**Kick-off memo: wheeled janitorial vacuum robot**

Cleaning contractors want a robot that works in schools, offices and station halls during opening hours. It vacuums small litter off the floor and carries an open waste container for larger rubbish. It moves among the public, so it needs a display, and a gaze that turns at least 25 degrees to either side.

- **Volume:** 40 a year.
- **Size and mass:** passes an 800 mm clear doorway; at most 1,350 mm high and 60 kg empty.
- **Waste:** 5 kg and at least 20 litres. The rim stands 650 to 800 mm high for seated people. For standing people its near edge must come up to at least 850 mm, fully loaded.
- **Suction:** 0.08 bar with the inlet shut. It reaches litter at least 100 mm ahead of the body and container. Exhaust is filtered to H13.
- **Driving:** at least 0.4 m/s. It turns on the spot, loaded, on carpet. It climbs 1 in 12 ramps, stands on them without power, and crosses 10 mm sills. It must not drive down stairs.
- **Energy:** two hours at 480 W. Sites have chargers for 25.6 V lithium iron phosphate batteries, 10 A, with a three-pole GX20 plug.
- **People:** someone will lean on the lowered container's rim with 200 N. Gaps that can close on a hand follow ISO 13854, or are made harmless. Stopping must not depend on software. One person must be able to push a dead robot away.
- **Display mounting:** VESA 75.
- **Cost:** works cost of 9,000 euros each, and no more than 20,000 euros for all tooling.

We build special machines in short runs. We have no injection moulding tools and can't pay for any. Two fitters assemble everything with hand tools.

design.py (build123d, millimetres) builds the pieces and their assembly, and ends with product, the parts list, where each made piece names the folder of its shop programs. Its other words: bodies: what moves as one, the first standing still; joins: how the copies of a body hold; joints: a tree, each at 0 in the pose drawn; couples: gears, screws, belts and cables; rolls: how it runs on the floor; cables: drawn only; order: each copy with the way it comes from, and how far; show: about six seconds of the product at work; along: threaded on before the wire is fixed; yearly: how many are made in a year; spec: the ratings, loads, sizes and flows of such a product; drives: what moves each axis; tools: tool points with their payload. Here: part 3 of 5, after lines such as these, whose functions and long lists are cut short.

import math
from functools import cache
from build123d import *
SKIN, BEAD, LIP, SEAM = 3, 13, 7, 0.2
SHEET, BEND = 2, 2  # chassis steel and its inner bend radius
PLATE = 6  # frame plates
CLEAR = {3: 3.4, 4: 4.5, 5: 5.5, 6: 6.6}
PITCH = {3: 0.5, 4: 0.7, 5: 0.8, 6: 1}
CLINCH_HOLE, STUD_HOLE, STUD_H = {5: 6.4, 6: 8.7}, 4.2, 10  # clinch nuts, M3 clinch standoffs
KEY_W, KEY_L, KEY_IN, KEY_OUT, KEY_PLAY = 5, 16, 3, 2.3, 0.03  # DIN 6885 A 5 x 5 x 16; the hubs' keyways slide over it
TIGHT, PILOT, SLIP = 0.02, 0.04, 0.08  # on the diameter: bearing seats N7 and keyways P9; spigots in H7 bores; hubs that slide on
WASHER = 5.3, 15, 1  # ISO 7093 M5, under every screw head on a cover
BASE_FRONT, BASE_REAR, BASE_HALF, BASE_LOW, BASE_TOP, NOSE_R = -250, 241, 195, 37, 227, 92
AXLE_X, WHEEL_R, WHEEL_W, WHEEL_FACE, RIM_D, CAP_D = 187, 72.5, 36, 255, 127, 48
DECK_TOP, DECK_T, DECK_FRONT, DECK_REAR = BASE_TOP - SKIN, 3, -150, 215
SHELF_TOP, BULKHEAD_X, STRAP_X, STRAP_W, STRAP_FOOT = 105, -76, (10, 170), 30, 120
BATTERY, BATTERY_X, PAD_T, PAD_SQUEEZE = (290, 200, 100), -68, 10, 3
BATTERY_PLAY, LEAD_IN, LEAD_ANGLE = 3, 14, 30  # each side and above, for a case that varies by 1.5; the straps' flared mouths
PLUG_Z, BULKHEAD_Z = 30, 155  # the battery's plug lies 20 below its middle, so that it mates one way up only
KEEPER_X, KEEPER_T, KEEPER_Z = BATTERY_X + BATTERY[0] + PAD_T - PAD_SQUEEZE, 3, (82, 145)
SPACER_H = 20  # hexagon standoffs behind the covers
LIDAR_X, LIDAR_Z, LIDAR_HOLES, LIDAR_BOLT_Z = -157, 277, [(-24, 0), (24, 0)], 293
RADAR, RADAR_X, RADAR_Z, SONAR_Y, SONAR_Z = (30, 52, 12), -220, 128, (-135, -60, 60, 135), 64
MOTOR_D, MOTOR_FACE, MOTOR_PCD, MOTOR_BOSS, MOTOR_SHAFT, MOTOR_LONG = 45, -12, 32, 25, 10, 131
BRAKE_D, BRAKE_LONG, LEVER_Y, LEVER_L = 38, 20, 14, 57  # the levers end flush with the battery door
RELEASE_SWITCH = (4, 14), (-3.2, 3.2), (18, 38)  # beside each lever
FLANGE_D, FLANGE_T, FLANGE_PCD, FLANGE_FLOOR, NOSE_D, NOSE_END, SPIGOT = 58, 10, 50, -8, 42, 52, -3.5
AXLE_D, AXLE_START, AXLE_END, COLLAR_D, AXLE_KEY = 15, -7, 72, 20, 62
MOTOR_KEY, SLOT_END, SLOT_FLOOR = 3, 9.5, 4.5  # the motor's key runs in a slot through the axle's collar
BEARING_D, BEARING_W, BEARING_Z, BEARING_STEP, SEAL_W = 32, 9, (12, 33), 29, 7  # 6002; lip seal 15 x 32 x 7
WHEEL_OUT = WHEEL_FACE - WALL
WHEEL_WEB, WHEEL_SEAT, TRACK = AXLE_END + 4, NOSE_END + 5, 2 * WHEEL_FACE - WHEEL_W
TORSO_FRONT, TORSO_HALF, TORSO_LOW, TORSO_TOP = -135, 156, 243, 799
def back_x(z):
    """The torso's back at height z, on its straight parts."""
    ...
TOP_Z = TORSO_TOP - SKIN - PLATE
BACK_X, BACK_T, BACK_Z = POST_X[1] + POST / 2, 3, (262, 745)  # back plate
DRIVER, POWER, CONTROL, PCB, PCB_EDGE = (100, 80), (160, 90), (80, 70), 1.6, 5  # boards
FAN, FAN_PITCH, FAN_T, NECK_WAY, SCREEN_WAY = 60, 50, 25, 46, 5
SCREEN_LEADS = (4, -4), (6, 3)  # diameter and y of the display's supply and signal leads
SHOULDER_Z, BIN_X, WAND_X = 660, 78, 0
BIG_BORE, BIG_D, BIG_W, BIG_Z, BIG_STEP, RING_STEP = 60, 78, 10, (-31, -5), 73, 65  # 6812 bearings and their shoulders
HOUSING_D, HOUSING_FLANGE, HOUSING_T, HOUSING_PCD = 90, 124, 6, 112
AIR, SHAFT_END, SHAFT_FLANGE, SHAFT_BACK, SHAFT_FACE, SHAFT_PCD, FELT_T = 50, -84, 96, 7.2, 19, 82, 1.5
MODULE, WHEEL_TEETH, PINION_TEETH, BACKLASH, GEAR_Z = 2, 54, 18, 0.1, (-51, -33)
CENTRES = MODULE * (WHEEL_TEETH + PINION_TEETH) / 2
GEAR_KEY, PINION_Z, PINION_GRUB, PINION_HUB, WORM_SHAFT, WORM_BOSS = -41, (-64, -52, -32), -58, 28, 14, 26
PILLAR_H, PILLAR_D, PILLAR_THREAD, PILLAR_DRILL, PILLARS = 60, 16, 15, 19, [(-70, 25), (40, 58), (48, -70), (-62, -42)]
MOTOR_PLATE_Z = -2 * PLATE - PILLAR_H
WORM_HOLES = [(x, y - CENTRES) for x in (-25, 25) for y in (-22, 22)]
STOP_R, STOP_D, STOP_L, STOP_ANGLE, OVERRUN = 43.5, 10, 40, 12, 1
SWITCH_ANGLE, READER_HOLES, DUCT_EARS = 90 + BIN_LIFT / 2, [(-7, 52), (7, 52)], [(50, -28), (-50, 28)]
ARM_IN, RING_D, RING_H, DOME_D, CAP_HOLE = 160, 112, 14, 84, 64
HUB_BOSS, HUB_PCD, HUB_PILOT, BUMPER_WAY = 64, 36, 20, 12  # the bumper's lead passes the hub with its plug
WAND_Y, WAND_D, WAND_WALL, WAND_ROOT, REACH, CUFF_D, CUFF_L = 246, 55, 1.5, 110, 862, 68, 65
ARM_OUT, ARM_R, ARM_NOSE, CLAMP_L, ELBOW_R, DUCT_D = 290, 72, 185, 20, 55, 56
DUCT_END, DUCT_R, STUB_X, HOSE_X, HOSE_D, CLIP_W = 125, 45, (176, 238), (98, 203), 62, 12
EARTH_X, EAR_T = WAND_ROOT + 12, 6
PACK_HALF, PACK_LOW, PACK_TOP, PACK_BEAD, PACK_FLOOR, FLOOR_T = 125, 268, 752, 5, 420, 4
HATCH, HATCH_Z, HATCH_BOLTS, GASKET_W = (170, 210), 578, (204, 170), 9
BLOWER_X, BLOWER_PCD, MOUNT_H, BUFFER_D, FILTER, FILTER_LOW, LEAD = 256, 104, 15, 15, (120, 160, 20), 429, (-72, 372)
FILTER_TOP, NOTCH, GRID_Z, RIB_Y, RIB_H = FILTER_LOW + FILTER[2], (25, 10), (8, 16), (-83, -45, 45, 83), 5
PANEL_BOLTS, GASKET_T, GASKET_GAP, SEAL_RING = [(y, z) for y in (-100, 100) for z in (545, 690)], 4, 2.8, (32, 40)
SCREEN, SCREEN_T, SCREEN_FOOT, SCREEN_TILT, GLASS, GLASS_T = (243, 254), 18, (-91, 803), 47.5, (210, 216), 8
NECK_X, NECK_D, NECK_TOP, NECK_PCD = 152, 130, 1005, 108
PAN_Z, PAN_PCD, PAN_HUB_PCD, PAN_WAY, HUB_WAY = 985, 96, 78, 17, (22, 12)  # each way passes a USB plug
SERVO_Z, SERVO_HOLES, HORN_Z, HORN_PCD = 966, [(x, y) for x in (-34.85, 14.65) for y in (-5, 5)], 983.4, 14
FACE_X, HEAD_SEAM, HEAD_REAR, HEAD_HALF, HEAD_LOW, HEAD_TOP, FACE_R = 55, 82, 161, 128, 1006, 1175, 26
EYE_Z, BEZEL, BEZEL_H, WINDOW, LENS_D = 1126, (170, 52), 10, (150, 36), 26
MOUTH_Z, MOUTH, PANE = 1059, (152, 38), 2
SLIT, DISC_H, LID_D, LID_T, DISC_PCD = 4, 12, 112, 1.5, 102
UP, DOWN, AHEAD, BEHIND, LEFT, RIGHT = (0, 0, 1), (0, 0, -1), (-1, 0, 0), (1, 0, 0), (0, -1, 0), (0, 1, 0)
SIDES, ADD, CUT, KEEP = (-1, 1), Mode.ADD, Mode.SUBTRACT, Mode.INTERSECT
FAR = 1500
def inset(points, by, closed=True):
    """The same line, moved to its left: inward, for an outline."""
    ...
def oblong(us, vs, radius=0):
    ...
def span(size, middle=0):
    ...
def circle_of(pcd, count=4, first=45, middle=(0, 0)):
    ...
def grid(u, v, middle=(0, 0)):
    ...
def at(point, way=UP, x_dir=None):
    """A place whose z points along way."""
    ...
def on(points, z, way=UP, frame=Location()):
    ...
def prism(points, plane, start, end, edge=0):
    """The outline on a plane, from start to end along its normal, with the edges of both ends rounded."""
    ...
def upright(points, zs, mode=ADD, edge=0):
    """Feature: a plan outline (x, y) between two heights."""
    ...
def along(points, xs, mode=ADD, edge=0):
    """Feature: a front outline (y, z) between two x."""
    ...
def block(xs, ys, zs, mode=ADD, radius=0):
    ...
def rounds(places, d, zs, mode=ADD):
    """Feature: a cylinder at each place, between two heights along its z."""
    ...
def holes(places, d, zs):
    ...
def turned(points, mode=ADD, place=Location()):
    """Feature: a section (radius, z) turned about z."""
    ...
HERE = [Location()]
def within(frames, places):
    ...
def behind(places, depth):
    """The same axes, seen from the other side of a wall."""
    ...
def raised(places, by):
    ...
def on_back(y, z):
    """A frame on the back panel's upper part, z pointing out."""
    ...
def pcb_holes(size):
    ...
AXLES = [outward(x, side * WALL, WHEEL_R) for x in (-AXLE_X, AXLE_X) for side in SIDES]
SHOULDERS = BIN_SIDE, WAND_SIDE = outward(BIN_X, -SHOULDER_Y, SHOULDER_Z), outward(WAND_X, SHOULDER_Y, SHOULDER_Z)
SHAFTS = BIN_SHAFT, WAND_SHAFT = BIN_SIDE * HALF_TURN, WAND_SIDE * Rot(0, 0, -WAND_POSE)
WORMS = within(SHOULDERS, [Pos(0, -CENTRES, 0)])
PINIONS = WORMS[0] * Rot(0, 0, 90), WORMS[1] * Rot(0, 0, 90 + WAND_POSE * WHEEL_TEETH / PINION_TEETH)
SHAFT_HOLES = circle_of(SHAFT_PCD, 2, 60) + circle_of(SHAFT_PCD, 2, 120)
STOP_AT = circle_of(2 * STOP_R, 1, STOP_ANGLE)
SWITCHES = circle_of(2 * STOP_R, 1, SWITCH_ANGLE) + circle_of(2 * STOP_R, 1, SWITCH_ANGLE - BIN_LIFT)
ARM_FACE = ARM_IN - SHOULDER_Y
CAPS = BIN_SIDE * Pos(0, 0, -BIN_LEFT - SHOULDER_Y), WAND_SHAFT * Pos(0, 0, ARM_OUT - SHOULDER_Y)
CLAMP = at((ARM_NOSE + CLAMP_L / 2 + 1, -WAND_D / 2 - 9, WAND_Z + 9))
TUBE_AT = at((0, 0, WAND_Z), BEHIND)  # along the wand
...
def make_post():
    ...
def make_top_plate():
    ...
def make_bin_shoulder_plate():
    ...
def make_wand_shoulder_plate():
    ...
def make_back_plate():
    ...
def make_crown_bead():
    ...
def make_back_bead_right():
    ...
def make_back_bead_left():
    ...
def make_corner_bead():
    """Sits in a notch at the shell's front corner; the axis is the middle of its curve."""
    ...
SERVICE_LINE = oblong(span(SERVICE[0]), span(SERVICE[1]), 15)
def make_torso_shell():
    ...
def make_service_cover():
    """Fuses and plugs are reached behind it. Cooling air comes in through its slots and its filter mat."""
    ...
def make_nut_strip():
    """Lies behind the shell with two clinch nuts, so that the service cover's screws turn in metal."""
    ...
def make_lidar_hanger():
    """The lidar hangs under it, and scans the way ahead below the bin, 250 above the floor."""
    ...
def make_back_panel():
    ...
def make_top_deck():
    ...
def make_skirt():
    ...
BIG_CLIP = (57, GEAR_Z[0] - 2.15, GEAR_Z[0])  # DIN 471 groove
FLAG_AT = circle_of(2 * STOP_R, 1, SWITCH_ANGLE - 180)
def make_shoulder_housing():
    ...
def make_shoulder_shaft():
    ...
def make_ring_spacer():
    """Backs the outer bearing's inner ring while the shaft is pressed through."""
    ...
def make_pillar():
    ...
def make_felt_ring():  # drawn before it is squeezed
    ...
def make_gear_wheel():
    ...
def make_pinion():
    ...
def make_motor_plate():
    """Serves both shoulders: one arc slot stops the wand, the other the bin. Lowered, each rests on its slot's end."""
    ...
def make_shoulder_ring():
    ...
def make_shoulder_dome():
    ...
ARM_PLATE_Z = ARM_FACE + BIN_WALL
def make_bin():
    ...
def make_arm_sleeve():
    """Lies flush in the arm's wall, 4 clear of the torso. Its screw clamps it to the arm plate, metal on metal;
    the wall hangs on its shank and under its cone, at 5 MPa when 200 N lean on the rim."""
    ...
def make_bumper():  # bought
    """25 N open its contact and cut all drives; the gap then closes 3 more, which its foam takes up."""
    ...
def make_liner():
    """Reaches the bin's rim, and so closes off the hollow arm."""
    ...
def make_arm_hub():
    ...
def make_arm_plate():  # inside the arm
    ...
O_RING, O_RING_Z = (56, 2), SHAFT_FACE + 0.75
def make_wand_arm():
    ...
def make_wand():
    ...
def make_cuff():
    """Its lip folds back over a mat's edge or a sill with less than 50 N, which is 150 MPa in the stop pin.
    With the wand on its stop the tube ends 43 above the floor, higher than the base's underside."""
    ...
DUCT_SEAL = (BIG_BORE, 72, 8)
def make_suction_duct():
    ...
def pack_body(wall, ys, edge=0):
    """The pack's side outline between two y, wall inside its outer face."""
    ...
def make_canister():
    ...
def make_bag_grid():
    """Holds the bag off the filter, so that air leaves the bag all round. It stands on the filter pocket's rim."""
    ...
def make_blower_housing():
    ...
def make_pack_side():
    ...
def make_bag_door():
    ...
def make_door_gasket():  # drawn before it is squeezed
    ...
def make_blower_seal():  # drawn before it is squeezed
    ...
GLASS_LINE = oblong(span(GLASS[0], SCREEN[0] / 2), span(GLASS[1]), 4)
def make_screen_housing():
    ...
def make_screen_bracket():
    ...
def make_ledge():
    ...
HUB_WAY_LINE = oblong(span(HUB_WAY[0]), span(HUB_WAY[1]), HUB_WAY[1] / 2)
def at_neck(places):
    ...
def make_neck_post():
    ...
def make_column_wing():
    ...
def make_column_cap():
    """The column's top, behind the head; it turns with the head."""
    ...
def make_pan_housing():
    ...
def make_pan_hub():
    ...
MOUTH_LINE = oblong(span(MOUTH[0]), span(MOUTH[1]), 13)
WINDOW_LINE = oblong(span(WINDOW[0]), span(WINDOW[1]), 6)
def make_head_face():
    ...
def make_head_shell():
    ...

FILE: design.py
@cache
def make_bezel():
    with BuildPart() as bezel:
        block(span(BEZEL[0]), span(BEZEL[1]), (0, BEZEL_H), radius=12)
        fillet(bezel.faces().sort_by(Axis.Z)[-1].edges(), 1.5)
        upright(inset(WINDOW_LINE, -SEAM), (BEZEL_H - PANE - 0.5, BEZEL_H), CUT)
        for side in SIDES:
            block((side * 28, side * 70), span(28), (0, BEZEL_H), CUT, 4)
        holes(HERE, LENS_D + 0.4, (0, BEZEL_H))
        holes(on(EYE_HOLES, 0), 2.3, (0, BEZEL_H))
    return bezel.part


@cache
def make_camera_window():
    with BuildPart() as window:
        upright(WINDOW_LINE, (0, PANE))
        Hole(LENS_D / 2 + 0.2)
    return window.part


@cache
def make_slot_window():
    with BuildPart() as window:
        upright(MOUTH_LINE, (0, PANE))
    return window.part


DISC_TOP = HEAD_TOP + SLIT + DISC_H


@cache
def make_top_disc():
    """The head's warm air leaves through the slit between its legs."""
    r, low, seat = NECK_D / 2, HEAD_TOP + SLIT, DISC_TOP - LID_T
    with BuildPart() as disc:
        turned([(r - 4, low), (r, low), (r, DISC_TOP, 8), (LID_D / 2 + SEAM, DISC_TOP), (LID_D / 2 + SEAM, seat), (0, seat), (0, seat - SKIN), (r - 4, seat - SKIN, 3)])
        rounds(at_neck(disc_screws), 9, (-6, 7))
        holes(at_neck(disc_screws), CLEAR[3], (-6, 0))
        holes(at_neck(disc_screws), 6.4, (0, 10))
    return disc.part


@cache
def make_disc_lid():
    with BuildPart() as lid:
        rounds(HERE, LID_D, (0, LID_T))
    return lid.part


# ---------------------------------------------------------------- boards, bare


def bare_board(size):
    with BuildPart() as board:
        block(span(size[0]), span(size[1]), (0, PCB))
        holes(on(pcb_holes(size), 0), 3.2, (0, PCB))
    return board.part


@cache
def make_motor_driver():
    return bare_board(DRIVER)


@cache
def make_power_board():
    return bare_board(POWER)


@cache
def make_control_board():
    return bare_board(CONTROL)


# ---------------------------------------------------------------- bought fasteners


def hexagon(across_flats, zs, mode=ADD):
    upright(circle_of(across_flats / math.cos(math.radians(30)), 6, 0), zs, mode)

@cache
def make_screw(standard, d, length):
    r = d / 2
    heads = {"ISO4762": {3: (5.5, 3), 4: (7, 4), 5: (8.5, 5), 6: (10, 6)}, "ISO7380": {4: (7.6, 2.2), 5: (9.5, 2.75), 6: (10.5, 3.3)},
             "ISO7045": {3: (5.6, 2.4)}, "TAPPING": {2.9: (5.5, 2.4), 3.5: (6.6, 2.9)}, "ISO10642": {5: (11.2, 0), 6: (13.44, 0)}, "ISO4026": {5: (5, 0)}}
    wide, high = heads[standard][d]
    if standard == "ISO4762":
        head = [(r, 0), (wide / 2, 0), (wide / 2, 0.9 * high), (0.45 * wide, high)]
    elif high:
        head = [(r, 0), (wide / 2, 0), (wide / 2, 0.3 * high), (0.3 * wide, high)]
    else:
        head = [(r, r - wide / 2), (wide / 2, 0)] if wide > d else [(r, 0)]
    with BuildPart() as screw:
        turned([(0, -length), (0.77 * r, -length), (r, 0.12 * d - length), *head, (0, high)])
        hexagon(0.5 * d if wide == d else 0.65 * d, (high - 0.4 * d, high), CUT)
    return screw.part


@cache
def make_ring(bore, outside, height):
    """Washers, bearing rings, seals and magnet rings."""
    with BuildPart() as ring:
        turned(oblong((bore / 2, outside / 2), (0, height)))
    return ring.part


@cache
def make_insert(d, length):
    with BuildPart() as insert:
        turned(oblong((d / 2, d / 2 + 0.5), (-length, 0)))
    return insert.part


@cache
def make_clinch_nut(d=5):
    wide, high = {5: (8.7, 2), 6: (11, 4)}[d]
    with BuildPart() as nut:
        turned([(d / 2, -0.9), (CLINCH_HOLE[d] / 2, -0.9), (CLINCH_HOLE[d] / 2, 0), (wide / 2, 0), (wide / 2, high), (d / 2, high)])
    return nut.part


@cache
def make_nut(d, across_flats, height):
    with BuildPart() as nut:
        hexagon(across_flats, (0, height))
        Hole(d / 2)
    return nut.part


@cache
def make_standoff(d, across_flats, length, stud):
    pitch, corner, ease = PITCH[d], 0.59 * across_flats, 0.08 * across_flats
    with BuildPart() as standoff:
        turned([(0, 0), (corner - ease, 0), (corner, ease), (corner, length - ease), (corner - ease, length), (0, length)])
        upright(circle_of(across_flats / math.cos(math.radians(30)), 6, 30), (0, length), KEEP)
        holes(HERE, d, (length - 2 * d, length))
        rounds(HERE, d - 1.3 * pitch, (-1.5 * pitch, 0))  # undercut
        rounds(HERE, d, (-stud, -1.5 * pitch))
        chamfer(standoff.edges().group_by(Axis.Z)[0], 0.6 * pitch)
    return standoff.part


@cache
def make_slot_nut(d):
    with BuildPart() as nut:
        block(span(16), span(13), (-4.5, 0))
        block(span(16), span(7.8), (0, 1.5))
        with Locations((5.7, 0, -4.8)):  # the sprung ball bears on the slot's floor
            Sphere(2)
        Hole(d / 2)
    return nut.part


@cache
def make_thumb_screw():
    with BuildPart() as screw:
        turned([(0, -10), (2, -10), (2, 0), (4, 0), (4, 6), (8, 6, 0.5), (8, 9.5, 0.5), (0, 9.5)])
    return screw.part


@cache
def make_key():
    with BuildPart() as key:
        with BuildSketch():
            SlotOverall(KEY_L, KEY_W)
        extrude(amount=KEY_W)
        chamfer(key.faces().sort_by(Axis.Z)[0].edges() + key.faces().sort_by(Axis.Z)[-1].edges(), 0.3)
    return key.part


@cache
def make_circlip(bore, outside, thickness, gap):
    with BuildPart() as clip:
        turned(oblong((bore / 2, outside / 2), (0, thickness)))
        block(span(gap), (-outside, 0), (0, thickness), CUT)
    return clip.part


@cache
def make_stop_pin():
    with BuildPart() as pin:
        turned(chamfered([(0, 0), (STOP_D / 2, 0, True), (STOP_D / 2, STOP_L, True), (0, STOP_L)], 0.6))
    return pin.part


@cache
def make_lip_seal(shaft, outside, width):
    r, big = shaft / 2, outside / 2
    with BuildPart() as seal:
        turned([(big, 0), (big, width), (r + 1, width), (r - 0.2, 2), (r + 0.8, 0.5), (r + 2.2, 0.5), (r + 2.4, width - 1.5), (big - 1.2, width - 1.5), (big - 1.2, 0)])
    return seal.part


@cache
def make_cable_bush(hole, length):
    r = hole / 2 + 0.3  # drawn before it is squeezed in
    with BuildPart() as bush:
        turned([(r - 1.5, -length), (r - 0.6, -length), (r, 0.8 - length), (r, 0), (r + 0.6, 0), (r + 0.6, 1.5, 0.6), (r - 1.5, 1.5, 1)])
    return bush.part


@cache
def make_screen_bush():
    """A split seal round the display's leads, whose collar stands above what is spilt on the deck; drawn before it is squeezed in."""
    r, low = LEAD_HOLE / 2 + 0.6, -SKIN - PLATE
    with BuildPart() as bush:
        turned([(0, low), (r - 1, low), (r, low + 1), (r, 0), (r + 2, 0), (r + 2, 4, 2), (0, 4)])
        for d, y in SCREEN_LEADS:
            holes([Pos(0, y)], d, (low, 4))
        block(span(0.4), (SCREEN_LEADS[0][1], LEAD_HOLE), (low, 4), CUT)
    return bush.part


@cache
def make_slit_bush():
    """Goes round the leads after their plugs have passed; drawn before it is squeezed in."""
    with BuildPart() as bush:
        upright(inset(HUB_WAY_LINE, -0.3), (-3, 0))
        upright(inset(HUB_WAY_LINE, -0.9), (0, 1.5))
        upright(inset(HUB_WAY_LINE, 1.2), (-3, 1.5), CUT)
        block(span(0.4), (0, HUB_WAY[1]), (-3, 1.5), CUT)
    return bush.part


@cache
def make_grommet():
    with BuildPart() as grommet:
        turned(oblong((GROMMET_BORE / 2, 12.5), (-BACK_T - 2, 2), 1))
        turned(oblong((GROMMET_HOLE / 2, 13), (-BACK_T, 0)), CUT)
    return grommet.part


@cache
def make_edge_guard():
    with BuildPart() as guard:
        for zs in ((-DECK_T - 1.5, -DECK_T), (0, 1.5)):
            upright(inset(DECK_WINDOW, -5), zs)
        upright(DECK_WINDOW, (-DECK_T, 0))
        upright(inset(DECK_WINDOW, 1.5), span(FAR), CUT)
        block(span(0.5), (0, FAR), span(FAR), CUT)  # its ends meet here
    return guard.part


@cache
def make_o_ring():
    with BuildPart() as ring:
        Torus((O_RING[0] + O_RING[1]) / 2, O_RING[1] / 2)
    return ring.part


# ---------------------------------------------------------------- bought drives

WORM_BOX, WORM_KEY = (72, 74, 46), -43  # the gearbox's sides and thickness; its key
WORM_MID, CAN_Y, CAN_START = -6, -28, -52
BIN_CAN, WAND_CAN = (58, 100), (42, 72)  # diameter, length


@cache
def make_gear_motor(brake):
    r = MOTOR_D / 2
    with BuildPart() as motor:
        turned([(0, -MOTOR_LONG - brake), (BRAKE_D / 2, -MOTOR_LONG - brake), (BRAKE_D / 2, -117), (r - 0.1, -117), (r - 0.1, -50), (r, -50), (r, 0), (MOTOR_BOSS / 2, 0), (MOTOR_BOSS / 2, 2.5), (0, 2.5)])
        holes(on(circle_of(MOTOR_PCD), 0), 4, (-8, 0))
        holes(HERE, MOTOR_SHAFT + 0.2, (-6, 2.5))
    return motor.part


@cache
def make_gear_motor_shaft():
    with BuildPart() as shaft:
        rounds(HERE, MOTOR_SHAFT - PILOT, (-5.9, 22))
        along(oblong(span(MOTOR_KEY - PILOT), (6, 21), (MOTOR_KEY - PILOT) / 2), (0, MOTOR_SHAFT / 2 + 1.2))  # its key
    return shaft.part


@cache
def make_brake_lever():
    """A yoke round the brake, with a rod along z. Pushed aside, it latches and frees the wheel."""
    with BuildPart() as lever:
        rounds([Rot(0, 90, 0)], BRAKE_D + 5, span(6))
        turned([(0, 0), (2.5, 0), (2.5, LEVER_L, 1.5), (0, LEVER_L)])
        holes([Rot(0, 90, 0)], BRAKE_D, span(6))
    return lever.part


@cache
def make_brake_switch():
    """Stands on the brake. Its contact is closed only while the lever is home against its plunger."""
    with BuildPart() as switch:
        block(*RELEASE_SWITCH)
        rounds([at((0, 0, RELEASE_SWITCH[2][1] - 4), BEHIND)], 2, (2.5, RELEASE_SWITCH[0][0]))
        holes([Rot(0, 90, 0)], BRAKE_D, span(FAR))
    return switch.part


@cache
def make_worm_motor(can):
    """About its output shaft, in a shoulder's frame."""
    face, line = MOTOR_PLATE_Z, at((0, CAN_Y, MOTOR_PLATE_Z - WORM_BOX[2] / 2), BEHIND)
    with BuildPart() as motor:
        block(span(WORM_BOX[0]), span(WORM_BOX[1], WORM_MID), (face - WORM_BOX[2], face), radius=6)
        rounds([line], 38, (CAN_START, 0))
        rounds([line], can[0], (CAN_START - can[1], CAN_START))
        rounds(HERE, WORM_BOSS - PILOT, (face, face + 3))
        holes(HERE, WORM_SHAFT + 0.2, (face - 20, face + 3))
        holes(on([(x, y + CENTRES) for x, y in WORM_HOLES], face), 6, (-12, 0))
    return motor.part


@cache
def make_worm_motor_shaft():
    with BuildPart() as shaft:
        turned(chamfered([(0, MOTOR_PLATE_Z - 19.9), (WORM_SHAFT / 2, MOTOR_PLATE_Z - 19.9), (WORM_SHAFT / 2, PINION_Z[2] - 1, True), (0, PINION_Z[2] - 1)]))
        keyway(WORM_SHAFT, WORM_KEY)
    return shaft.part


@cache
def make_encoder_reader():
    face = MOTOR_PLATE_Z + PLATE
    with BuildPart() as reader:
        block(span(22), (38.8, 57), (face, face + 11), radius=2)
        holes(on(READER_HOLES, face), 3, (0, 8))
    return reader.part


@cache
def make_servo():
    with BuildPart() as servo:
        block((-30.3, 10.1), span(20), (-26.7, 10), radius=1)
        block((-37.35, 17.15), span(20), (0, 2.5), radius=1.6)
        rounds(HERE, 13, (10, 11.6))
        holes(HERE, 6.1, (7, 11.6))
        holes(on(SERVO_HOLES, 0), 4.4, (0, 2.5))
    return servo.part


@cache
def make_servo_output():
    """Spline with its round metal horn."""
    top = HORN_Z - SERVO_Z
    with BuildPart() as output:
        turned([(0, 7.1), (2.95, 7.1), (2.95, 12.1), (4.5, 12.1), (4.5, top - 2.5), (10, top - 2.5), (10, top), (3.9, top), (3.9, top + 1.5), (0, top + 1.5)])
        holes(on(circle_of(HORN_PCD, 4, 0), top), 3, (-2.5, 0))
    return output.part


@cache
def make_blower():
    """Hangs from its inlet face; the air leaves through ports round its rim."""
    with BuildPart() as blower:
        turned([(0, -100), (40, -100, 6), (40, -42), (65, -42, 4), (65, 0, 4), (AIR / 2 - 3, 0), (AIR / 2 - 3, -14), (61, -14), (61, -34), (0, -34)])
        holes([at((0, 0, -24), (x, y, 0), UP) for x, y in circle_of(2, 12, 0)], 18, (55, 70))
        holes(on(MOUNTS, 0), 4, (-11.5, 0))
    return blower.part


@cache
def make_buffer():
    with BuildPart() as buffer:
        rounds(HERE, BUFFER_D, (0, MOUNT_H))
        rounds(HERE, 4, (-10, 0))
        holes(HERE, 4, (MOUNT_H - 4, MOUNT_H))
    return buffer.part


@cache
def make_fan():
    with BuildPart() as fan:
        block(span(FAN), span(FAN), (-FAN_T, 0), radius=4)
        holes(HERE, FAN - 3, (-FAN_T, 0))
        rounds(HERE, 31, (2 - FAN_T, 0))
        with BuildSketch():
            with PolarLocations(22, 3):
                Rectangle(16, 3)
        extrude(amount=-3)
        add([Rot(0, 0, k * 360 / 7) * Pos(21, 0, -14) * Rot(40, 0, 0) * Solid.make_box(13, 1, 16, Plane((-6.5, -0.5, -8))) for k in range(7)])
        holes(on(grid(FAN_PITCH, FAN_PITCH), 0), 4.3, (-FAN_T, 0))
    return fan.part


# ---------------------------------------------------------------- bought air parts


@cache
def make_hose_clip():
    with BuildPart() as clip:
        turned(oblong((HOSE_D / 2, HOSE_D / 2 + 0.7), span(CLIP_W)))
        block(span(20), (HOSE_D / 2 + 0.3, HOSE_D / 2 + 9), span(CLIP_W), radius=3)
    return clip.part


@cache
def make_filter():
    with BuildPart() as hepa:
        block(span(FILTER[0] + 1), span(FILTER[1] + 1), (0, FILTER[2]), radius=4.5)  # with its foam rim
        with BuildSketch(Plane.XY.offset(FILTER[2])):  # pleats
            with GridLocations(0, 8, 1, 18):
                Rectangle(FILTER[0] - 16, 4)
        extrude(amount=2 - FILTER[2], mode=CUT)
    return hepa.part


@cache
def make_filter_mat():  # drawn before it is squeezed into the service opening
    with BuildPart() as mat:
        upright(inset(SERVICE_LINE, -0.5), (-10, 0))
    return mat.part


@cache
def make_bag():
    def body(wall):
        bosses = [place * Solid.make_cylinder(8 + wall, 18 + wall, Plane.XY.offset(-18 - wall)) for place in panel_screws + hatch_screws]
        ribs = [on_back(y, HATCH_Z) * prism(oblong(span(4 + 2 * wall), span(FAR)), Plane.XY, 0, SKIN + RIB_H + 0.2 + wall) for y in RIB_Y]
        return (pack_body(4 + wall, span(234 - 2 * wall)) & prism(oblong(span(FAR), span(FAR)), Plane.XY, FILTER_TOP + GRID_Z[1] + wall, FAR)) - (ribs + bosses)

    with BuildPart() as bag:
        add(body(0))
        add(body(1), mode=CUT)
        rounds([AIR_AT], DUCT_D + 8, (back_x(SHOULDER_Z) + 11, STUB_X[1]))
        add(body(0) & AIR_AT * Solid.make_cylinder(DUCT_D / 2 + 4, STUB_X[1]))
        holes([AIR_AT], DUCT_D - 1, (0, STUB_X[1]))
    return bag.part



CONTACTOR, FUSE_BOX, COMPUTER, BLOWER_DRIVER = (44, 52, 48), (30, 64, 26), (110, 110, 38), (72, 52, 26)
SWITCH_Z = GEAR_Z[0] - 33.75, GEAR_Z[0] - 3.75  # set to 1 from the flag screw's head, and locked by the nut
SOCKET_T, POLE, PLUG_DEEP = BATTERY_X - BULKHEAD_X, 9, 13


@cache
def make_unit(size, tapped):
    """A cased unit with tapped holes in its back."""
    with BuildPart() as unit:
        block(span(size[0]), span(size[1]), (0, size[2]), radius=5)
        chamfer(unit.faces().sort_by(Axis.Z)[-1].edges(), 2)
        holes(on(tapped, 0), 4, (0, 8))
    return unit.part


@cache
def make_battery():
    with BuildPart() as battery:
        along(oblong(span(BATTERY[1]), (0, BATTERY[2]), 6), (0, BATTERY[0]), edge=2)
        along(oblong(span(36.4), span(16.4, PLUG_Z), 2), (0, PLUG_DEEP), CUT)
        along(oblong(span(110), (52, 80), 8), (BATTERY[0] - 30, BATTERY[0]), CUT)  # grip: four fingers hook up behind its lip
        along(oblong(span(110), (52, 94), 8), (BATTERY[0] - 30, BATTERY[0] - 8), CUT)
    return battery.part


@cache
def make_battery_socket():
    with BuildPart() as socket:
        block(span(74), span(28), (0, SOCKET_T), radius=4)
        block(span(41), span(21), (-18, 0), radius=2)
        block(span(36), span(16), (SOCKET_T, SOCKET_T + 12), radius=4)
        chamfer(socket.faces().sort_by(Axis.Z)[-1].edges(), BATTERY_PLAY + 0.5)  # its nose finds the battery's plug
        holes(on(SOCKET_HOLES, 0), 4, (0, SOCKET_T))
        holes(on([(-POLE, 0), (POLE, 0)], 0), 6.5, span(50))  # for the leads' crimp contacts
    return socket.part


@cache
def make_barrel(head, d, length):
    """A sensor, switch or socket that a nut holds in a round hole; head is (diameter, height)."""
    with BuildPart() as barrel:
        turned([(0, -length), (d / 2, -length), (d / 2, 0), (head[0] / 2, 0), (head[0] / 2, head[1], 0.5), (0, head[1])])
    return barrel.part


@cache
def make_limit_switch():
    with BuildPart() as switch:
        rounds(HERE, 8, SWITCH_Z)
    return switch.part


@cache
def make_mushroom():
    with BuildPart() as head:
        turned([(0, 11), (9, 11), (9, 20), (20, 22), (20, 36, 4), (0, 39)])
    return head.part


@cache
def make_display():
    with BuildPart() as display:
        upright(GLASS_LINE, (-GLASS_T, 0))
    return display.part


LENS_T = 1.5


@cache
def make_camera():
    with BuildPart() as camera:
        block(span(50), span(32), (-2 * SKIN, -SKIN), radius=3)
        block(span(30), span(30), (-16, -2 * SKIN))
        rounds(HERE, LENS_D, (-SKIN, BEZEL_H))
        holes(HERE, LENS_D - 6, (BEZEL_H - LENS_T, BEZEL_H))
        holes(on(EYE_HOLES, 0), CLEAR[3], (-2 * SKIN, 0))
    return camera.part


@cache
def make_lens():
    with BuildPart() as lens:
        rounds(HERE, LENS_D - 6, (BEZEL_H - LENS_T, BEZEL_H))
    return lens.part


@cache
def make_depth_camera():
    with BuildPart() as camera:
        block(span(140), span(30), (-30, -6), radius=10)
        block(span(184), span(12), (-MOUTH_BOSS - 3, -MOUTH_BOSS), radius=4)
        holes(on([(x, 0) for x in (-45, -15, 45)], -6), 12, (-1, 0))
        holes(on(MOUTH_HOLES, 0), CLEAR[3], (-30, 0))
    return camera.part


@cache
def make_lidar():
    with BuildPart() as lidar:
        block(span(38), span(38), (0, 22), radius=8)
        block(span(56), span(10), (0, 3), radius=4)
        rounds(HERE, 35, (22, 35))
        holes(on(LIDAR_HOLES, 0), CLEAR[3], (0, 3))
    return lidar.part


@cache
def make_speaker():
    with BuildPart() as speaker:
        turned([(0, -5.5), (8.5, -5.5), (8.5, -3), (16.3, -3), (20, -1), (20, 0), (17.4, 0), (15, -1.5), (0, -1.5)])
    return speaker.part


@cache
def make_microphone():
    with BuildPart() as microphone:
        rounds(HERE, 9.7, (-4.5, 0))
    return microphone.part


# ---------------------------------------------------------------- assembly


def stacked(frames, *heights):
    return within(frames, [Pos(0, 0, z) for z in heights])


def bolted(frames, points, z, way=UP):
    return within(frames, on(points, z, way))


def keyed(frames, d, z):
    return within(frames, [at((d / 2 - KEY_IN, 0, z), BEHIND, UP)])


motors = raised(AXLES, MOTOR_FACE)
motor_screws, housing_screws = bolted(AXLES, circle_of(MOTOR_PCD), FLANGE_FLOOR), bolted(AXLES, circle_of(FLANGE_PCD), FLANGE_T)
wheel_keys, wheel_screws = keyed(AXLES, AXLE_D, AXLE_KEY), raised(AXLES, WHEEL_WEB + 1.6)
wheel_inserts, flange_screws = bolted(AXLES, WHEEL_BOLTS, WHEEL_SEAT, DOWN), bolted(AXLES, WHEEL_BOLTS, NOSE_END + 1, DOWN)
gear_keys = keyed(SHAFTS, BIG_BORE, GEAR_KEY)
wheel_bearings, big_outers = stacked(AXLES, *BEARING_Z), stacked(SHOULDERS, *BIG_Z) + [NECK * Pos(0, 0, PAN_Z)]
base_sides = [Pos(0, side * (BASE_HALF - SKIN / 2), 0) for side in SIDES]
pack_sides = [Pos(0, side * (PACK_HALF - SKIN / 2), 0) for side in SIDES]
corner_beads = [Pos(TORSO_FRONT + BEAD, side * (TORSO_HALF - BEAD), 0) * Rot(0, 0, 135 - side * 45) for side in SIDES]
foot_screws, top_screws = on(POSTS, DECK_TOP - DECK_T, DOWN), on(POSTS, TOP_Z + PLATE)
cover_screws = side_screws + front_screws + flank_screws
standoffs, front_washers = raised(cover_screws, -SKIN - SPACER_H), raised(front_screws, -SKIN - SPACER_H - 1)
frame_nuts, front_nuts = slot_nuts(plate_screws, PLATE) + slot_nuts(back_screws, BACK_T), slot_nuts(front_washers, 0)
board_studs, board_screws = raised(BOARD_HOLES, -STUD_H), raised(BOARD_HOLES, PCB)
bulkhead_screws = bolted([CONTACTOR_AT, FUSE_AT], UNIT_HOLES, -SHEET, DOWN) + on(SOCKET_HOLES, -SHEET, DOWN, SOCKET_AT)
unit_screws = on(COMPUTER_HOLES, -BACK_T, DOWN, COMPUTER_AT) + on(UNIT_HOLES, -BACK_T, DOWN, BLOWER_DRIVER_AT)
fan_screws = on(grid(FAN_PITCH, FAN_PITCH), TOP_Z - FAN_T, DOWN, NECK)
shoulder_screws, pillars = bolted(SHOULDERS, circle_of(HOUSING_PCD), HOUSING_T), bolted(SHOULDERS, PILLARS, -PLATE, DOWN)
pillar_screws, worm_screws = raised(pillars, PILLAR_H + PLATE) + behind(pillars, PLATE), bolted(SHOULDERS, WORM_HOLES, MOTOR_PLATE_Z + PLATE)
reader_screws, duct_screws = bolted(SHOULDERS, READER_HOLES, MOTOR_PLATE_Z, DOWN), on(DUCT_EARS, MOTOR_PLATE_Z - EAR_T, DOWN, WAND_SIDE)
pinion_screws = within(PINIONS, [at((0, WORM_SHAFT / 2 + 6, PINION_GRUB), RIGHT)])
switch_nuts, flag_screw = on(SWITCHES, MOTOR_PLATE_Z, DOWN, BIN_SIDE), on(FLAG_AT, GEAR_Z[0], DOWN, BIN_SHAFT)
hub_screws, wand_screws = on(SHAFT_HOLES, ARM_FACE - 1.5, UP, BIN_SHAFT), on(SHAFT_HOLES, ARM_FACE + SKIN, UP, WAND_SHAFT)
bin_screws = on(circle_of(HUB_PCD), ARM_PLATE_Z + PLATE, UP, BIN_SIDE)
clamp_screws = [WAND_SHAFT * CLAMP]
buffers, buffer_screws = on(MOUNTS, 0, UP, BLOWER_AT), raised(mount_screws, 0.8)
servo_screws, horn_screws = on(SERVO_HOLES, SERVO_Z + 2.5, UP, NECK), on(circle_of(HORN_PCD, 2, 0), HORN_Z + 3, UP, NECK)
camera_screws, depth_screws = on(EYE_HOLES, -2 * SKIN, DOWN, EYE), on(MOUTH_HOLES, -MOUTH_BOSS - 3, DOWN, MOUTH_AT)
lidar_screws = on(LIDAR_HOLES, 3, UP, LIDAR_AT)
chassis_screws = shelf_screws + brace_screws + deck_screws
sonar_nuts, switch_rings = behind(sonars + nozzle_camera, SKIN), behind(stop_button + key_switch, SKIN)
pod_nuts, earth_nut = behind(pod_sensors, SKIN), behind(earth_screw, SHEET)
pack_screws, hatch_inserts = raised(pack_washers, 1.6), raised(hatch_screws, -SKIN)
neck_inserts, wing_inserts, ledge_inserts = (raised(screws, -PLATE - SKIN) for screws in (neck_screws, wing_screws, ledge_screws))
pan_inserts, vesa_inserts, clamp_inserts = raised(pan_screws, -4), raised(vesa_screws, -SHEET), behind(clamp_screws, 18)

if __name__ == "__main__":
    assembly = Compound(children=[
        Pos() * make_chassis_tray(),  # Chassis tray-1
        *[place * make_clinch_nut() for place in tray_nuts],  # Tray nut
        earth_screw[0] * make_screw("ISO7380", 6, 12),  # Earth screw-1
        earth_nut[0] * make_nut(6, 10, 5.2),  # Earth nut-1
        *[place * make_gear_motor(0) for place in motors[:2]],  # Front motor
        *[place * make_gear_motor_shaft() for place in motors[:2]],  # Front motor shaft
        *[place * make_gear_motor(BRAKE_LONG) for place in motors[2:]],  # Rear motor
        *[place * make_gear_motor_shaft() for place in motors[2:]],  # Rear motor shaft
        *[place * make_brake_lever() for place in brake_levers],  # Brake lever
        *[place * make_brake_switch() for place in brake_levers],  # Brake switch
        *[place * make_motor_flange() for place in AXLES],  # Motor flange
        *[place * make_screw("ISO4762", 4, 10) for place in motor_screws],  # Motor screw
        *[place * make_axle() for place in AXLES],  # Axle
        *[place * make_ring(AXLE_D, 20.4, BEARING_W) for place in wheel_bearings],  # Wheel bearing inner
        *[place * make_ring(20.5, BEARING_D, BEARING_W) for place in wheel_bearings],  # Wheel bearing outer
        *[place * make_bearing_spacer() for place in raised(AXLES, INNER_END)],  # Bearing spacer
        *[place * make_circlip(AXLE_CLIP[0], 18.7, 1, 3.3) for place in raised(AXLES, AXLE_CLIP[1])],  # Axle circlip
        *[place * make_bearing_housing() for place in AXLES],  # Bearing housing
        *[place * make_lip_seal(AXLE_D, BEARING_D, SEAL_W) for place in raised(AXLES, NOSE_END - SEAL_W)],  # Axle seal
        *[place * make_key() for place in wheel_keys],  # Wheel key
        *[place * make_screw("ISO4762", 4, 20) for place in housing_screws],  # Housing screw
        *[place * make_wheel_hub() for place in AXLES],  # Wheel hub
        *[place * make_wheel() for place in AXLES],  # Wheel
        *[place * make_insert(4, 8) for place in wheel_inserts],  # Wheel insert
        *[place * make_screw("ISO7380", 4, 12) for place in flange_screws],  # Flange screw
        *[place * make_tyre() for place in raised(AXLES, WHEEL_OUT - WHEEL_W / 2)],  # Tyre
        *[place * make_ring(6.4, 12, 1.6) for place in raised(AXLES, WHEEL_WEB)],  # Wheel washer
        *[place * make_screw("ISO7380", 6, 16) for place in wheel_screws],  # Wheel screw
        *[place * make_hub_cap() for place in raised(AXLES, WHEEL_OUT - 1.8)],  # Hub cap
        Pos() * make_belly_plate(),  # Belly plate-1
        *[place * make_screw("ISO7380", 5, 8) for place in belly_screws],  # Belly screw
        *[place * make_ring(3, STUD_HOLE, STUD_H) for place in board_studs],  # Board standoff
        *[place * make_motor_driver() for place in DRIVERS],  # Motor driver
        POWER_AT * make_power_board(),  # Power board-1
        CONTROL_AT * make_control_board(),  # Control board-1
        *[place * make_screw("ISO7045", 3, 6) for place in board_screws],  # Board screw
        Pos() * make_front_brace(),  # Front brace-1
        *[place * make_clinch_nut() for place in brace_nuts],  # Brace nut
        RADAR_AT * make_unit(RADAR, tuple(UNIT_HOLES)),  # Radar-1
        *[place * make_screw("ISO7380", 4, 8) for place in radar_screws],  # Radar screw
        Pos() * make_battery_shelf(),  # Battery shelf-1
        *[place * make_clinch_nut() for place in shelf_nuts],  # Shelf nut
        *[Pos(x, 0, SHELF_TOP) * make_battery_strap() for x in STRAP_X],  # Battery strap
        *[place * make_screw("ISO7380", 5, 8) for place in strap_screws],  # Strap screw
        CONTACTOR_AT * make_unit(CONTACTOR, tuple(UNIT_HOLES)),  # Contactor-1
        FUSE_AT * make_unit(FUSE_BOX, tuple(UNIT_HOLES)),  # Main fuse-1
        SOCKET_AT * make_battery_socket(),  # Battery socket-1
        *[place * make_screw("ISO7380", 4, 8) for place in bulkhead_screws],  # Bulkhead screw
        *[place * make_screw("ISO7380", 5, 8) for place in chassis_screws],  # Chassis screw
        Pos(BATTERY_X, 0, SHELF_TOP) * make_battery(),  # Battery-1
        Pos() * make_deck(),  # Deck-1
        *[place * make_clinch_nut() for place in deck_nuts],  # Deck nut
        Pos(0, 0, DECK_TOP) * make_edge_guard(),  # Edge guard-1
        Pos() * make_base_cover(),  # Base cover-1
        *[place * make_base_side() for place in base_sides],  # Base side
        Pos() * make_nose_bead_left(),  # Nose bead left-1
        Pos() * make_tail_bead_left(),  # Tail bead left-1
        Pos() * make_nose_bead_right(),  # Nose bead right-1
        Pos() * make_tail_bead_right(),  # Tail bead right-1
        *[place * make_standoff(5, 8, SPACER_H, 8) for place in standoffs],  # Cover standoff

        *[place * make_ring(*WASHER) for place in cover_screws],  # Cover washer
        *[place * make_screw("ISO7380", 5, 10) for place in raised(cover_screws, WASHER[2])],  # Cover screw
        Pos() * make_tail_panel(),  # Tail panel-1
        *[place * make_ring(*WASHER) for place in tail_screws],  # Tail washer
        *[place * make_screw("ISO7380", 5, 10) for place in raised(tail_screws, WASHER[2])],  # Tail screw
        *[place * make_sensor_pod() for place in PODS],  # Sensor pod
        *[place * make_screw("TAPPING", 2.9, 9.5) for place in pod_screws],  # Pod screw
        *[place * make_barrel((16, 3), 12, 18) for place in cliff_sensors],  # Cliff sensor
        *[place * make_nut(12, 17, 4) for place in pod_nuts[:4]],  # Cliff sensor nut
        fill_sensor[0] * make_barrel((16, 3), 12, 18),  # Fill sensor-1
        pod_nuts[4] * make_nut(12, 17, 4),  # Fill sensor nut-1
        Pos() * make_battery_door(),  # Battery door-1
        Pos() * make_battery_keeper(),  # Battery keeper-1
        at((KEEPER_X, 0, SHELF_TOP + 22), AHEAD) * make_battery_pad(),  # Battery pad-1
        *[place * make_screw("ISO7380", 5, 8) for place in keeper_screws],  # Keeper screw
        *[place * make_ring(*WASHER) for place in door_screws],  # Door washer
        *[place * make_screw("ISO7380", 5, 12) for place in raised(door_screws, WASHER[2])],  # Door screw
        charge_socket[0] * make_barrel((24, 2.5), 20, 14),  # Charge socket-1
        behind(charge_socket, SKIN)[0] * make_nut(20, 23, 2),  # Charge socket nut-1
        *[place * make_barrel((22, 2), 18, 16) for place in sonars],  # Sonar
        nozzle_camera[0] * make_barrel((22, 2), 18, 26),  # Nozzle camera-1
        *[place * make_nut(18, 24, 4) for place in sonar_nuts],  # Sensor nut
        Pos() * make_skirt(),  # Skirt-1
        *[place * make_screw("ISO7380", 5, 12) for place in skirt_screws],  # Skirt screw
        *[place * make_post() for place in on(POSTS, DECK_TOP)],  # Post
        *[place * make_screw("ISO4762", 6, 16) for place in foot_screws],  # Post foot screw
        *[place * make_slot_nut(6) for place in frame_nuts],  # Frame nut
        *[place * make_slot_nut(5) for place in front_nuts],  # Front nut
        *[place * make_ring(5.3, 10, 1) for place in front_washers],  # Front washer
        Pos() * make_top_plate(),  # Top plate-1
        *[place * make_screw("ISO10642", 6, 20) for place in top_screws],  # Post top screw
        *[place * make_cable_bush(NECK_HOLE, PLATE) for place in neck_ways],  # Neck bush
        Pos(SCREEN_WAY, 0, TORSO_TOP) * make_screen_bush(),  # Screen bush-1
        NECK * Pos(0, 0, TOP_Z) * make_fan(),  # Fan-1
        *[place * make_screw("ISO4762", 4, 30) for place in fan_screws],  # Fan screw
        Pos() * make_top_deck(),  # Top deck-1
        Pos() * make_crown_bead(),  # Crown bead-1
        Pos() * make_torso_shell(),  # Torso shell-1
        *[place * make_corner_bead() for place in corner_beads],  # Corner bead
        *[place * make_nut_strip() for place in nut_strips],  # Nut strip
        *[place * make_clinch_nut() for place in strip_nuts],  # Strip nut
        SERVICE_AT * make_service_cover(),  # Service cover-1
        SERVICE_AT * make_filter_mat(),  # Filter mat-1
        *[place * make_ring(*WASHER) for place in service_screws],  # Service washer
        *[place * make_screw("ISO7380", 5, 12) for place in raised(service_screws, WASHER[2])],  # Service screw
        Pos() * make_lidar_hanger(),  # Lidar hanger-1
        *[place * make_screw("TAPPING", 2.9, 9.5) for place in hanger_screws],  # Hanger screw
        LIDAR_AT * make_lidar(),  # Lidar-1
        *[place * make_screw("TAPPING", 2.9, 9.5) for place in lidar_screws],  # Lidar screw
        Pos() * make_back_plate(),  # Back plate-1
        *[place * make_screw("ISO7380", 6, 10) for place in back_screws],  # Back plate screw
        LEAD_AT * make_grommet(),  # Blower grommet-1
        COMPUTER_AT * make_unit(COMPUTER, tuple(COMPUTER_HOLES)),  # Computer-1
        BLOWER_DRIVER_AT * make_unit(BLOWER_DRIVER, tuple(UNIT_HOLES)),  # Blower driver-1
        *[place * make_screw("ISO7380", 4, 8) for place in unit_screws],  # Unit screw
        BIN_SIDE * make_bin_shoulder_plate(),  # Bin shoulder plate-1
        WAND_SIDE * make_wand_shoulder_plate(),  # Wand shoulder plate-1
        *[place * make_screw("ISO7380", 6, 14) for place in plate_screws],  # Shoulder plate screw
        *[place * make_shoulder_housing() for place in SHOULDERS],  # Shoulder housing
        *[place * make_screw("ISO4762", 5, 12) for place in shoulder_screws],  # Shoulder screw
        *[place * make_ring(BIG_BORE, 66.3, BIG_W) for place in big_outers],  # Ring bearing inner
        *[place * make_ring(66.4, BIG_D, BIG_W) for place in big_outers],  # Ring bearing outer
        *[place * make_ring_spacer() for place in raised(SHOULDERS, BIG_Z[0] + BIG_W)],  # Ring spacer
        *[place * make_felt_ring() for place in raised(SHOULDERS, HOUSING_T)],  # Felt ring
        *[place * make_shoulder_shaft() for place in SHAFTS],  # Shoulder shaft
        *[place * make_key() for place in gear_keys],  # Gear key
        *[place * make_gear_wheel() for place in SHAFTS],  # Gear wheel
        *[place * make_stop_pin() for place in bolted(SHAFTS, STOP_AT, MOTOR_PLATE_Z)],  # Stop pin
        flag_screw[0] * make_screw("ISO7380", 5, 10),  # Flag screw-1
        *[place * make_circlip(BIG_CLIP[0], 68.6, 2, 8) for place in raised(SHAFTS, GEAR_Z[0] - 2) + [NECK * Pos(0, 0, PAN_Z - 2)]],  # Ring circlip
        *[place * make_ring(BIG_BORE, 76, 8) for place in raised(SHAFTS, MOTOR_PLATE_Z + 8)],  # Encoder ring
        *[place * make_pillar() for place in pillars],  # Pillar
        *[place * make_motor_plate() for place in raised(SHOULDERS, MOTOR_PLATE_Z)],  # Motor plate
        *[place * make_screw("ISO4762", 6, 16) for place in pillar_screws],  # Pillar screw
        WORMS[0] * make_worm_motor(BIN_CAN),  # Bin motor-1
        PINIONS[0] * make_worm_motor_shaft(),  # Bin motor shaft-1
        WORMS[1] * make_worm_motor(WAND_CAN),  # Wand motor-1
        PINIONS[1] * make_worm_motor_shaft(),  # Wand motor shaft-1
        *[place * make_screw("ISO4762", 6, 16) for place in worm_screws],  # Gearbox screw
        *[place * make_key() for place in keyed(PINIONS, WORM_SHAFT, WORM_KEY)],  # Pinion key
        *[place * make_pinion() for place in PINIONS],  # Pinion
        *[place * make_screw("ISO4026", 5, 6) for place in pinion_screws],  # Pinion set screw
        *[place * make_encoder_reader() for place in SHOULDERS],  # Encoder reader
        *[place * make_screw("ISO4762", 3, 12) for place in reader_screws],  # Reader screw
        *[place * make_limit_switch() for place in on(SWITCHES, 0, UP, BIN_SIDE)],  # Limit switch
        *[place * make_nut(8, 13, 4) for place in switch_nuts],  # Limit switch nut
        BIN_SHAFT * make_arm_hub(),  # Arm hub-1
        *[place * make_screw("ISO10642", 5, 16) for place in hub_screws],  # Hub screw
        Pos() * make_bin(),  # Bin-1
        BIN_SIDE * Pos(0, 0, ARM_PLATE_Z) * make_arm_plate(),  # Arm plate-1
        *[place * make_arm_sleeve() for place in arm_screws],  # Arm sleeve
        *[place * make_screw("ISO10642", 5, 10) for place in arm_screws],  # Arm plate screw
        Pos() * make_bumper(),  # Bumper-1
        *[place * make_ring(*WASHER) for place in bumper_screws],  # Bumper washer
        *[place * make_screw("ISO7380", 5, 8) for place in raised(bumper_screws, WASHER[2])],  # Bumper screw
        *[place * make_screw("ISO4762", 6, 16) for place in bin_screws],  # Bin screw
        Pos() * make_liner(),  # Liner-1
        *[place * make_shoulder_ring() for place in CAPS],  # Shoulder ring
        *[place * make_shoulder_dome() for place in raised(CAPS, RING_H)],  # Shoulder dome
        WAND_SHAFT * make_wand_arm(),  # Wand arm-1
        WAND_SHAFT * Pos(0, 0, O_RING_Z) * make_o_ring(),  # Arm O-ring-1
        *[place * make_screw("ISO4762", 5, 20) for place in wand_screws],  # Wand arm screw
        clamp_inserts[0] * make_insert(5, 8),  # Clamp insert-1
        clamp_screws[0] * make_screw("ISO4762", 5, 16),  # Clamp screw-1
        WAND_SHAFT * TUBE_AT * Pos(0, 0, WAND_ROOT) * make_wand(),  # Wand-1
        WAND_SHAFT * TUBE_AT * Pos(0, 0, REACH - CUFF_L) * make_cuff(),  # Cuff-1
        WAND_SIDE * make_suction_duct(),  # Suction duct-1
        WAND_SIDE * Pos(0, 0, MOTOR_PLATE_Z - 1 - DUCT_SEAL[2]) * make_lip_seal(*DUCT_SEAL),  # Duct seal-1
        *[place * make_screw("ISO4762", 4, 12) for place in duct_screws],  # Duct screw
        AIR_AT * Pos(0, 0, HOSE_X[0]) * make_ring(DUCT_D - 1, HOSE_D, HOSE_X[1] - HOSE_X[0]),  # Hose-1
        AIR_AT * Pos(0, 0, HOSE_X[0] + 13) * make_hose_clip(),  # Hose clip-1
        Pos() * make_back_panel(),  # Back panel-1
        Pos() * make_back_bead_left(),  # Back bead left-1
        Pos() * make_back_bead_right(),  # Back bead right-1
        *[place * make_screw("TAPPING", 3.5, 13) for place in panel_screws],  # Panel screw
        Pos() * make_canister(),  # Canister-1
        *[place * make_clinch_nut(6) for place in pack_nuts],  # Pack nut
        *[place * make_ring(6.4, 12, 1.6) for place in pack_washers],  # Pack washer
        *[place * make_screw("ISO4762", 6, 20) for place in pack_screws],  # Pack screw
        Pos() * make_blower_housing(),  # Blower housing-1
        *[place * make_pack_side() for place in pack_sides],  # Pack side
        BLOWER_AT * make_blower(),  # Blower-1
        *[place * make_buffer() for place in buffers],  # Blower buffer
        *[place * make_ring(4.3, 9, 0.8) for place in mount_screws],  # Buffer washer
        *[place * make_screw("ISO7380", 4, 8) for place in buffer_screws],  # Buffer screw
        BLOWER_AT * make_blower_seal(),  # Blower seal-1
        Pos(BLOWER_X, 0, FILTER_LOW) * make_filter(),  # Filter-1
        Pos(BLOWER_X, 0, FILTER_TOP) * make_bag_grid(),  # Bag grid-1
        Pos() * make_bag(),  # Dust bag-1
        HATCH_AT * make_door_gasket(),  # Door gasket-1
        HATCH_AT * Pos(0, 0, GASKET_GAP) * make_bag_door(),  # Bag door-1
        *[place * make_insert(4, 8) for place in hatch_inserts],  # Hatch insert
        *[place * make_thumb_screw() for place in hatch_screws],  # Thumb screw
        SCREEN_AT * make_screen_housing(),  # Screen housing-1
        SCREEN_AT * make_display(),  # Display-1
        *[place * make_insert(4, 8) for place in vesa_inserts],  # Screen insert
        Pos() * make_screen_bracket(),  # Screen bracket-1
        *[place * make_screw("ISO7380", 4, 8) for place in vesa_screws],  # Screen screw
        *[place * make_clinch_nut() for place in bracket_nuts],  # Bracket nut
        *[place * make_screw("ISO4762", 5, 14) for place in bracket_screws],  # Bracket screw
        Pos() * make_ledge(),  # Ledge-1
        *[place * make_insert(4, 8) for place in ledge_inserts],  # Ledge insert
        *[place * make_screw("ISO4762", 4, 16) for place in ledge_screws],  # Ledge screw
        NECK * make_neck_post(),  # Neck post-1
        *[place * make_insert(5, 8) for place in neck_inserts],  # Neck insert
        *[place * make_screw("ISO4762", 5, 16) for place in neck_screws],  # Neck screw
        stop_button[0] * make_barrel((29.5, 11), 22, 47),  # Stop button-1
        stop_button[0] * make_mushroom(),  # Stop button head-1
        key_switch[0] * make_barrel((30, 9), 22, 45),  # Key switch-1
        *[place * make_nut(22, 27, 3) for place in switch_rings],  # Switch nut
        *[place * make_column_wing() for place in WINGS],  # Column wing
        *[place * make_insert(4, 8) for place in wing_inserts],  # Wing insert
        *[place * make_screw("ISO4762", 4, 16) for place in wing_screws],  # Wing screw
        NECK * Pos(0, 0, SERVO_Z) * make_servo(),  # Servo-1
        NECK * Pos(0, 0, SERVO_Z) * make_servo_output(),  # Servo output-1
        *[place * make_screw("TAPPING", 3.5, 9.5) for place in servo_screws],  # Servo screw
        NECK * make_pan_housing(),  # Pan housing-1
        *[place * make_insert(4, 8) for place in pan_inserts],  # Pan insert
        *[place * make_screw("ISO4762", 4, 10) for place in pan_screws],  # Pan screw
        NECK * make_pan_hub(),  # Pan hub-1
        *[NECK * place * make_slit_bush() for place in head_ways],  # Head bush
        *[place * make_screw("ISO4762", 3, 6) for place in horn_screws],  # Horn screw
        Pos() * make_head_shell(),  # Head shell-1
        *[place * make_screw("ISO4762", 4, 8) for place in head_screws],  # Head screw
        *[place * make_column_cap() for place in COLUMN_CAPS],  # Column cap
        *[place * make_screw("TAPPING", 2.9, 9.5) for place in cap_screws],  # Cap screw
        SPEAKER_AT * make_speaker(),  # Speaker-1
        MIC_AT * make_microphone(),  # Microphone-1
        NECK * make_top_disc(),  # Top disc-1
        *[place * make_screw("TAPPING", 2.9, 13) for place in disc_screws],  # Disc screw
        NECK * Pos(0, 0, DISC_TOP - LID_T) * make_disc_lid(),  # Disc lid-1
        Pos() * make_head_face(),  # Head face-1
        *[place * make_screw("TAPPING", 2.9, 13) for place in face_screws],  # Face screw
        EYE * make_bezel(),  # Bezel-1
        EYE * Pos(0, 0, BEZEL_H - PANE - 0.5) * make_camera_window(),  # Camera window-1
        EYE * make_camera(),  # Camera-1
        EYE * make_lens(),  # Camera lens-1
        *[place * make_screw("TAPPING", 2.9, 13) for place in camera_screws],  # Camera screw
        MOUTH_AT * Pos(0, 0, -PANE) * make_slot_window(),  # Slot window-1
        MOUTH_AT * make_depth_camera(),  # Depth camera-1
        *[place * make_screw("TAPPING", 2.9, 9.5) for place in depth_screws],  # Depth camera screw
    ])


# ---------------------------------------------------------------- product

TEAL, CREAM, GREY, DARK = "#024454 paint", "#e8d7cb paint", "#72747c plastic", "#4a4c52 paint"
STEEL, ALU, SHEET_ALU, NYLON = "galvanised steel DX51D", "aluminium 6061-T6", "aluminium 5052-H32", "PA12"


def made(material, finish, *names):
    return {name: {"folder": name.lower().replace(" ", "_"), "material": material, "finish": finish} for name in names}


def standard(size, *names):
    return {name: {"bought": size} for name in names}


def unit(name, material, finish, grams, threads=(), **more):
    return {"bought": name, "material": material, "finish": finish, "grams": grams, **({"threads": list(threads)} if threads else {}), **more}


def thread(d, zs, points=((0, 0),), male=False, pitch=None):
    return [{"male": male, "d": d, "pitch": pitch or PITCH[d], "from": [x, y, zs[0]], "to": [x, y, zs[1]]} for x, y in points]


def barrel(name, finish, grams, d, length, pitch=1):
    return unit(name, "PA6", finish, grams, thread(d, (0, -length), male=True, pitch=pitch))


def panel_nut(d, height, grams, pitch=1):
    return unit(f"panel nut M{d} x {pitch}", "brass", "nickel", grams, thread(d, (0, height), pitch=pitch))


FRONT_MOTOR = "45 mm planetary gear motor 100:1 with encoder, 24 V 3.9 A, 60 rpm, 7 N m, keyed shaft 10 mm"
REAR_MOTOR = FRONT_MOTOR + ", spring brake 24 V 0.1 N m on the motor with latching hand release and its microswitch, 30 V 3 A"
BIN_MOTOR = "worm gear motor 24 V 50 W, 10 rpm, 18 N m, self-locking, with torque limiter set to 19 N m, keyed shaft 14 mm"
WAND_MOTOR = "worm gear motor 24 V 20 W, 23 rpm, 3.5 N m, self-locking, with torque limiter set to 6 N m, keyed shaft 14 mm"
SERVO, RING_BEARING = "standard size serial bus servo with 12 bit absolute encoder and round metal horn, 5 V, 2 N m", "ball bearing 6812-2RS 60 x 78 x 10"
STOP_BUTTON, CAMERA = "emergency stop mushroom button 22 mm with slim contact body, 2 NC", "USB colour camera 1080p, 5 V 1 W"
motor_threads, worm_threads = thread(4, (0, -8), circle_of(MOTOR_PCD)), thread(6, (MOTOR_PLATE_Z, MOTOR_PLATE_Z - 12), [(x, y + CENTRES) for x, y in WORM_HOLES])

pieces = {
    **made(STEEL, "zinc steel", "Chassis tray", "Screen bracket"),
    **made(SHEET_ALU, "aluminium", "Deck", "Front brace", "Battery shelf", "Battery strap", "Battery keeper", "Belly plate", "Nut strip"),
    **made(ALU, "aluminium", "Motor flange", "Bearing housing", "Bearing spacer", "Top plate", "Back plate", "Bin shoulder plate", "Wand shoulder plate", "Motor plate",
           "Shoulder housing", "Shoulder shaft", "Ring spacer", "Pillar", "Arm hub", "Arm plate", "Arm sleeve", "Wheel hub", "Pan housing", "Pan hub"),
    **made("aluminium 6063-T6", "aluminium", "Post"),
    **made("aluminium 6063-T6", "#868d9c paint", "Wand"),
    **made("aluminium 7075-T6", "dark grey aluminium", "Gear wheel"),
    **made("steel C45", "blackened steel", "Axle", "Pinion"),
    **made("ABS", TEAL, "Base cover", "Base side", "Tail panel", "Battery door", "Torso shell", "Service cover", "Back panel", "Top deck", "Disc lid"),
    **made("ABS", DARK, "Pack side", "Bag door"),
    **made(NYLON, CREAM, "Nose bead left", "Nose bead right", "Tail bead left", "Tail bead right", "Crown bead", "Back bead left", "Back bead right", "Corner bead", "Skirt",
           "Wheel", "Hub cap", "Shoulder ring", "Canister", "Blower housing", "Ledge", "Column wing", "Column cap", "Top disc"),
    **made(NYLON, TEAL, "Wand arm", "Neck post", "Head shell", "Head face", "Lidar hanger"),
    **made(NYLON, "black plastic", "Sensor pod"),
    **made(NYLON, DARK, "Screen housing", "Bezel"),
    **made(NYLON, "#7b7f8a paint", "Shoulder dome"),
    **made(NYLON, "white plastic", "Suction duct", "Bag grid"),
    **made("HDPE", GREY, "Bin", "Liner"),
    **made("rubber", "#2b2b2d rubber", "Tyre"),
    **made("rubber", "#7b808c rubber", "Cuff"),
    **made("foam", "black foam", "Battery pad", "Door gasket", "Blower seal"),
    **made("felt", "grey felt", "Felt ring"),
    **made("acrylic", "#6e717b plastic", "Camera window"),
    **made("acrylic", "#9298a6 plastic", "Slot window"),
    **made("FR4", "green", "Motor driver", "Power board", "Control board"),
    **standard("ISO4762 M3x6", "Horn screw"),
    **standard("ISO4762 M3x12", "Reader screw"),
    **standard("ISO4762 M4x8", "Head screw"),
    **standard("ISO4762 M4x10", "Motor screw", "Pan screw"),
    **standard("ISO4762 M4x12", "Duct screw"),
    **standard("ISO4762 M4x16", "Ledge screw", "Wing screw"),
    **standard("ISO4762 M4x20", "Housing screw"),
    **standard("ISO4762 M4x30", "Fan screw"),
    **standard("ISO4762 M5x12", "Shoulder screw"),
    **standard("ISO4762 M5x14", "Bracket screw"),
    **standard("ISO4762 M5x16", "Clamp screw", "Neck screw"),
    **standard("ISO4762 M5x20", "Wand arm screw"),
    **standard("ISO4762 M6x20", "Pack screw"),
    **standard("ISO4762 M6x16", "Post foot screw", "Pillar screw", "Gearbox screw", "Bin screw"),
    **standard("ISO7380 M4x8", "Bulkhead screw", "Radar screw", "Unit screw", "Buffer screw", "Screen screw"),
    **standard("ISO7380 M4x12", "Flange screw"),
    **standard("ISO7380 M6x12", "Earth screw"),
    **standard("ISO4032 M6", "Earth nut"),
    **standard("ISO7380 M5x8", "Strap screw", "Chassis screw", "Belly screw", "Keeper screw", "Bumper screw"),
    **standard("ISO7380 M5x10", "Cover screw", "Tail screw", "Flag screw"),
    **standard("ISO7380 M5x12", "Skirt screw", "Door screw", "Service screw"),
    **standard("ISO7380 M6x10", "Back plate screw"),
    **standard("ISO7380 M6x14", "Shoulder plate screw"),
    **standard("ISO7380 M6x16", "Wheel screw"),
    **standard("ISO10642 M5x10", "Arm plate screw"),
    **standard("ISO10642 M5x16", "Hub screw"),
    **standard("ISO10642 M6x20", "Post top screw"),
    **standard("ISO7045 M3x6", "Board screw"),
    **standard("ISO4026 M5x6", "Pinion set screw"),
    **standard("TAPPING 2.9x9.5", "Cap screw", "Lidar screw", "Hanger screw", "Pod screw", "Depth camera screw"),
    **standard("TAPPING 2.9x13", "Disc screw", "Face screw", "Camera screw"),
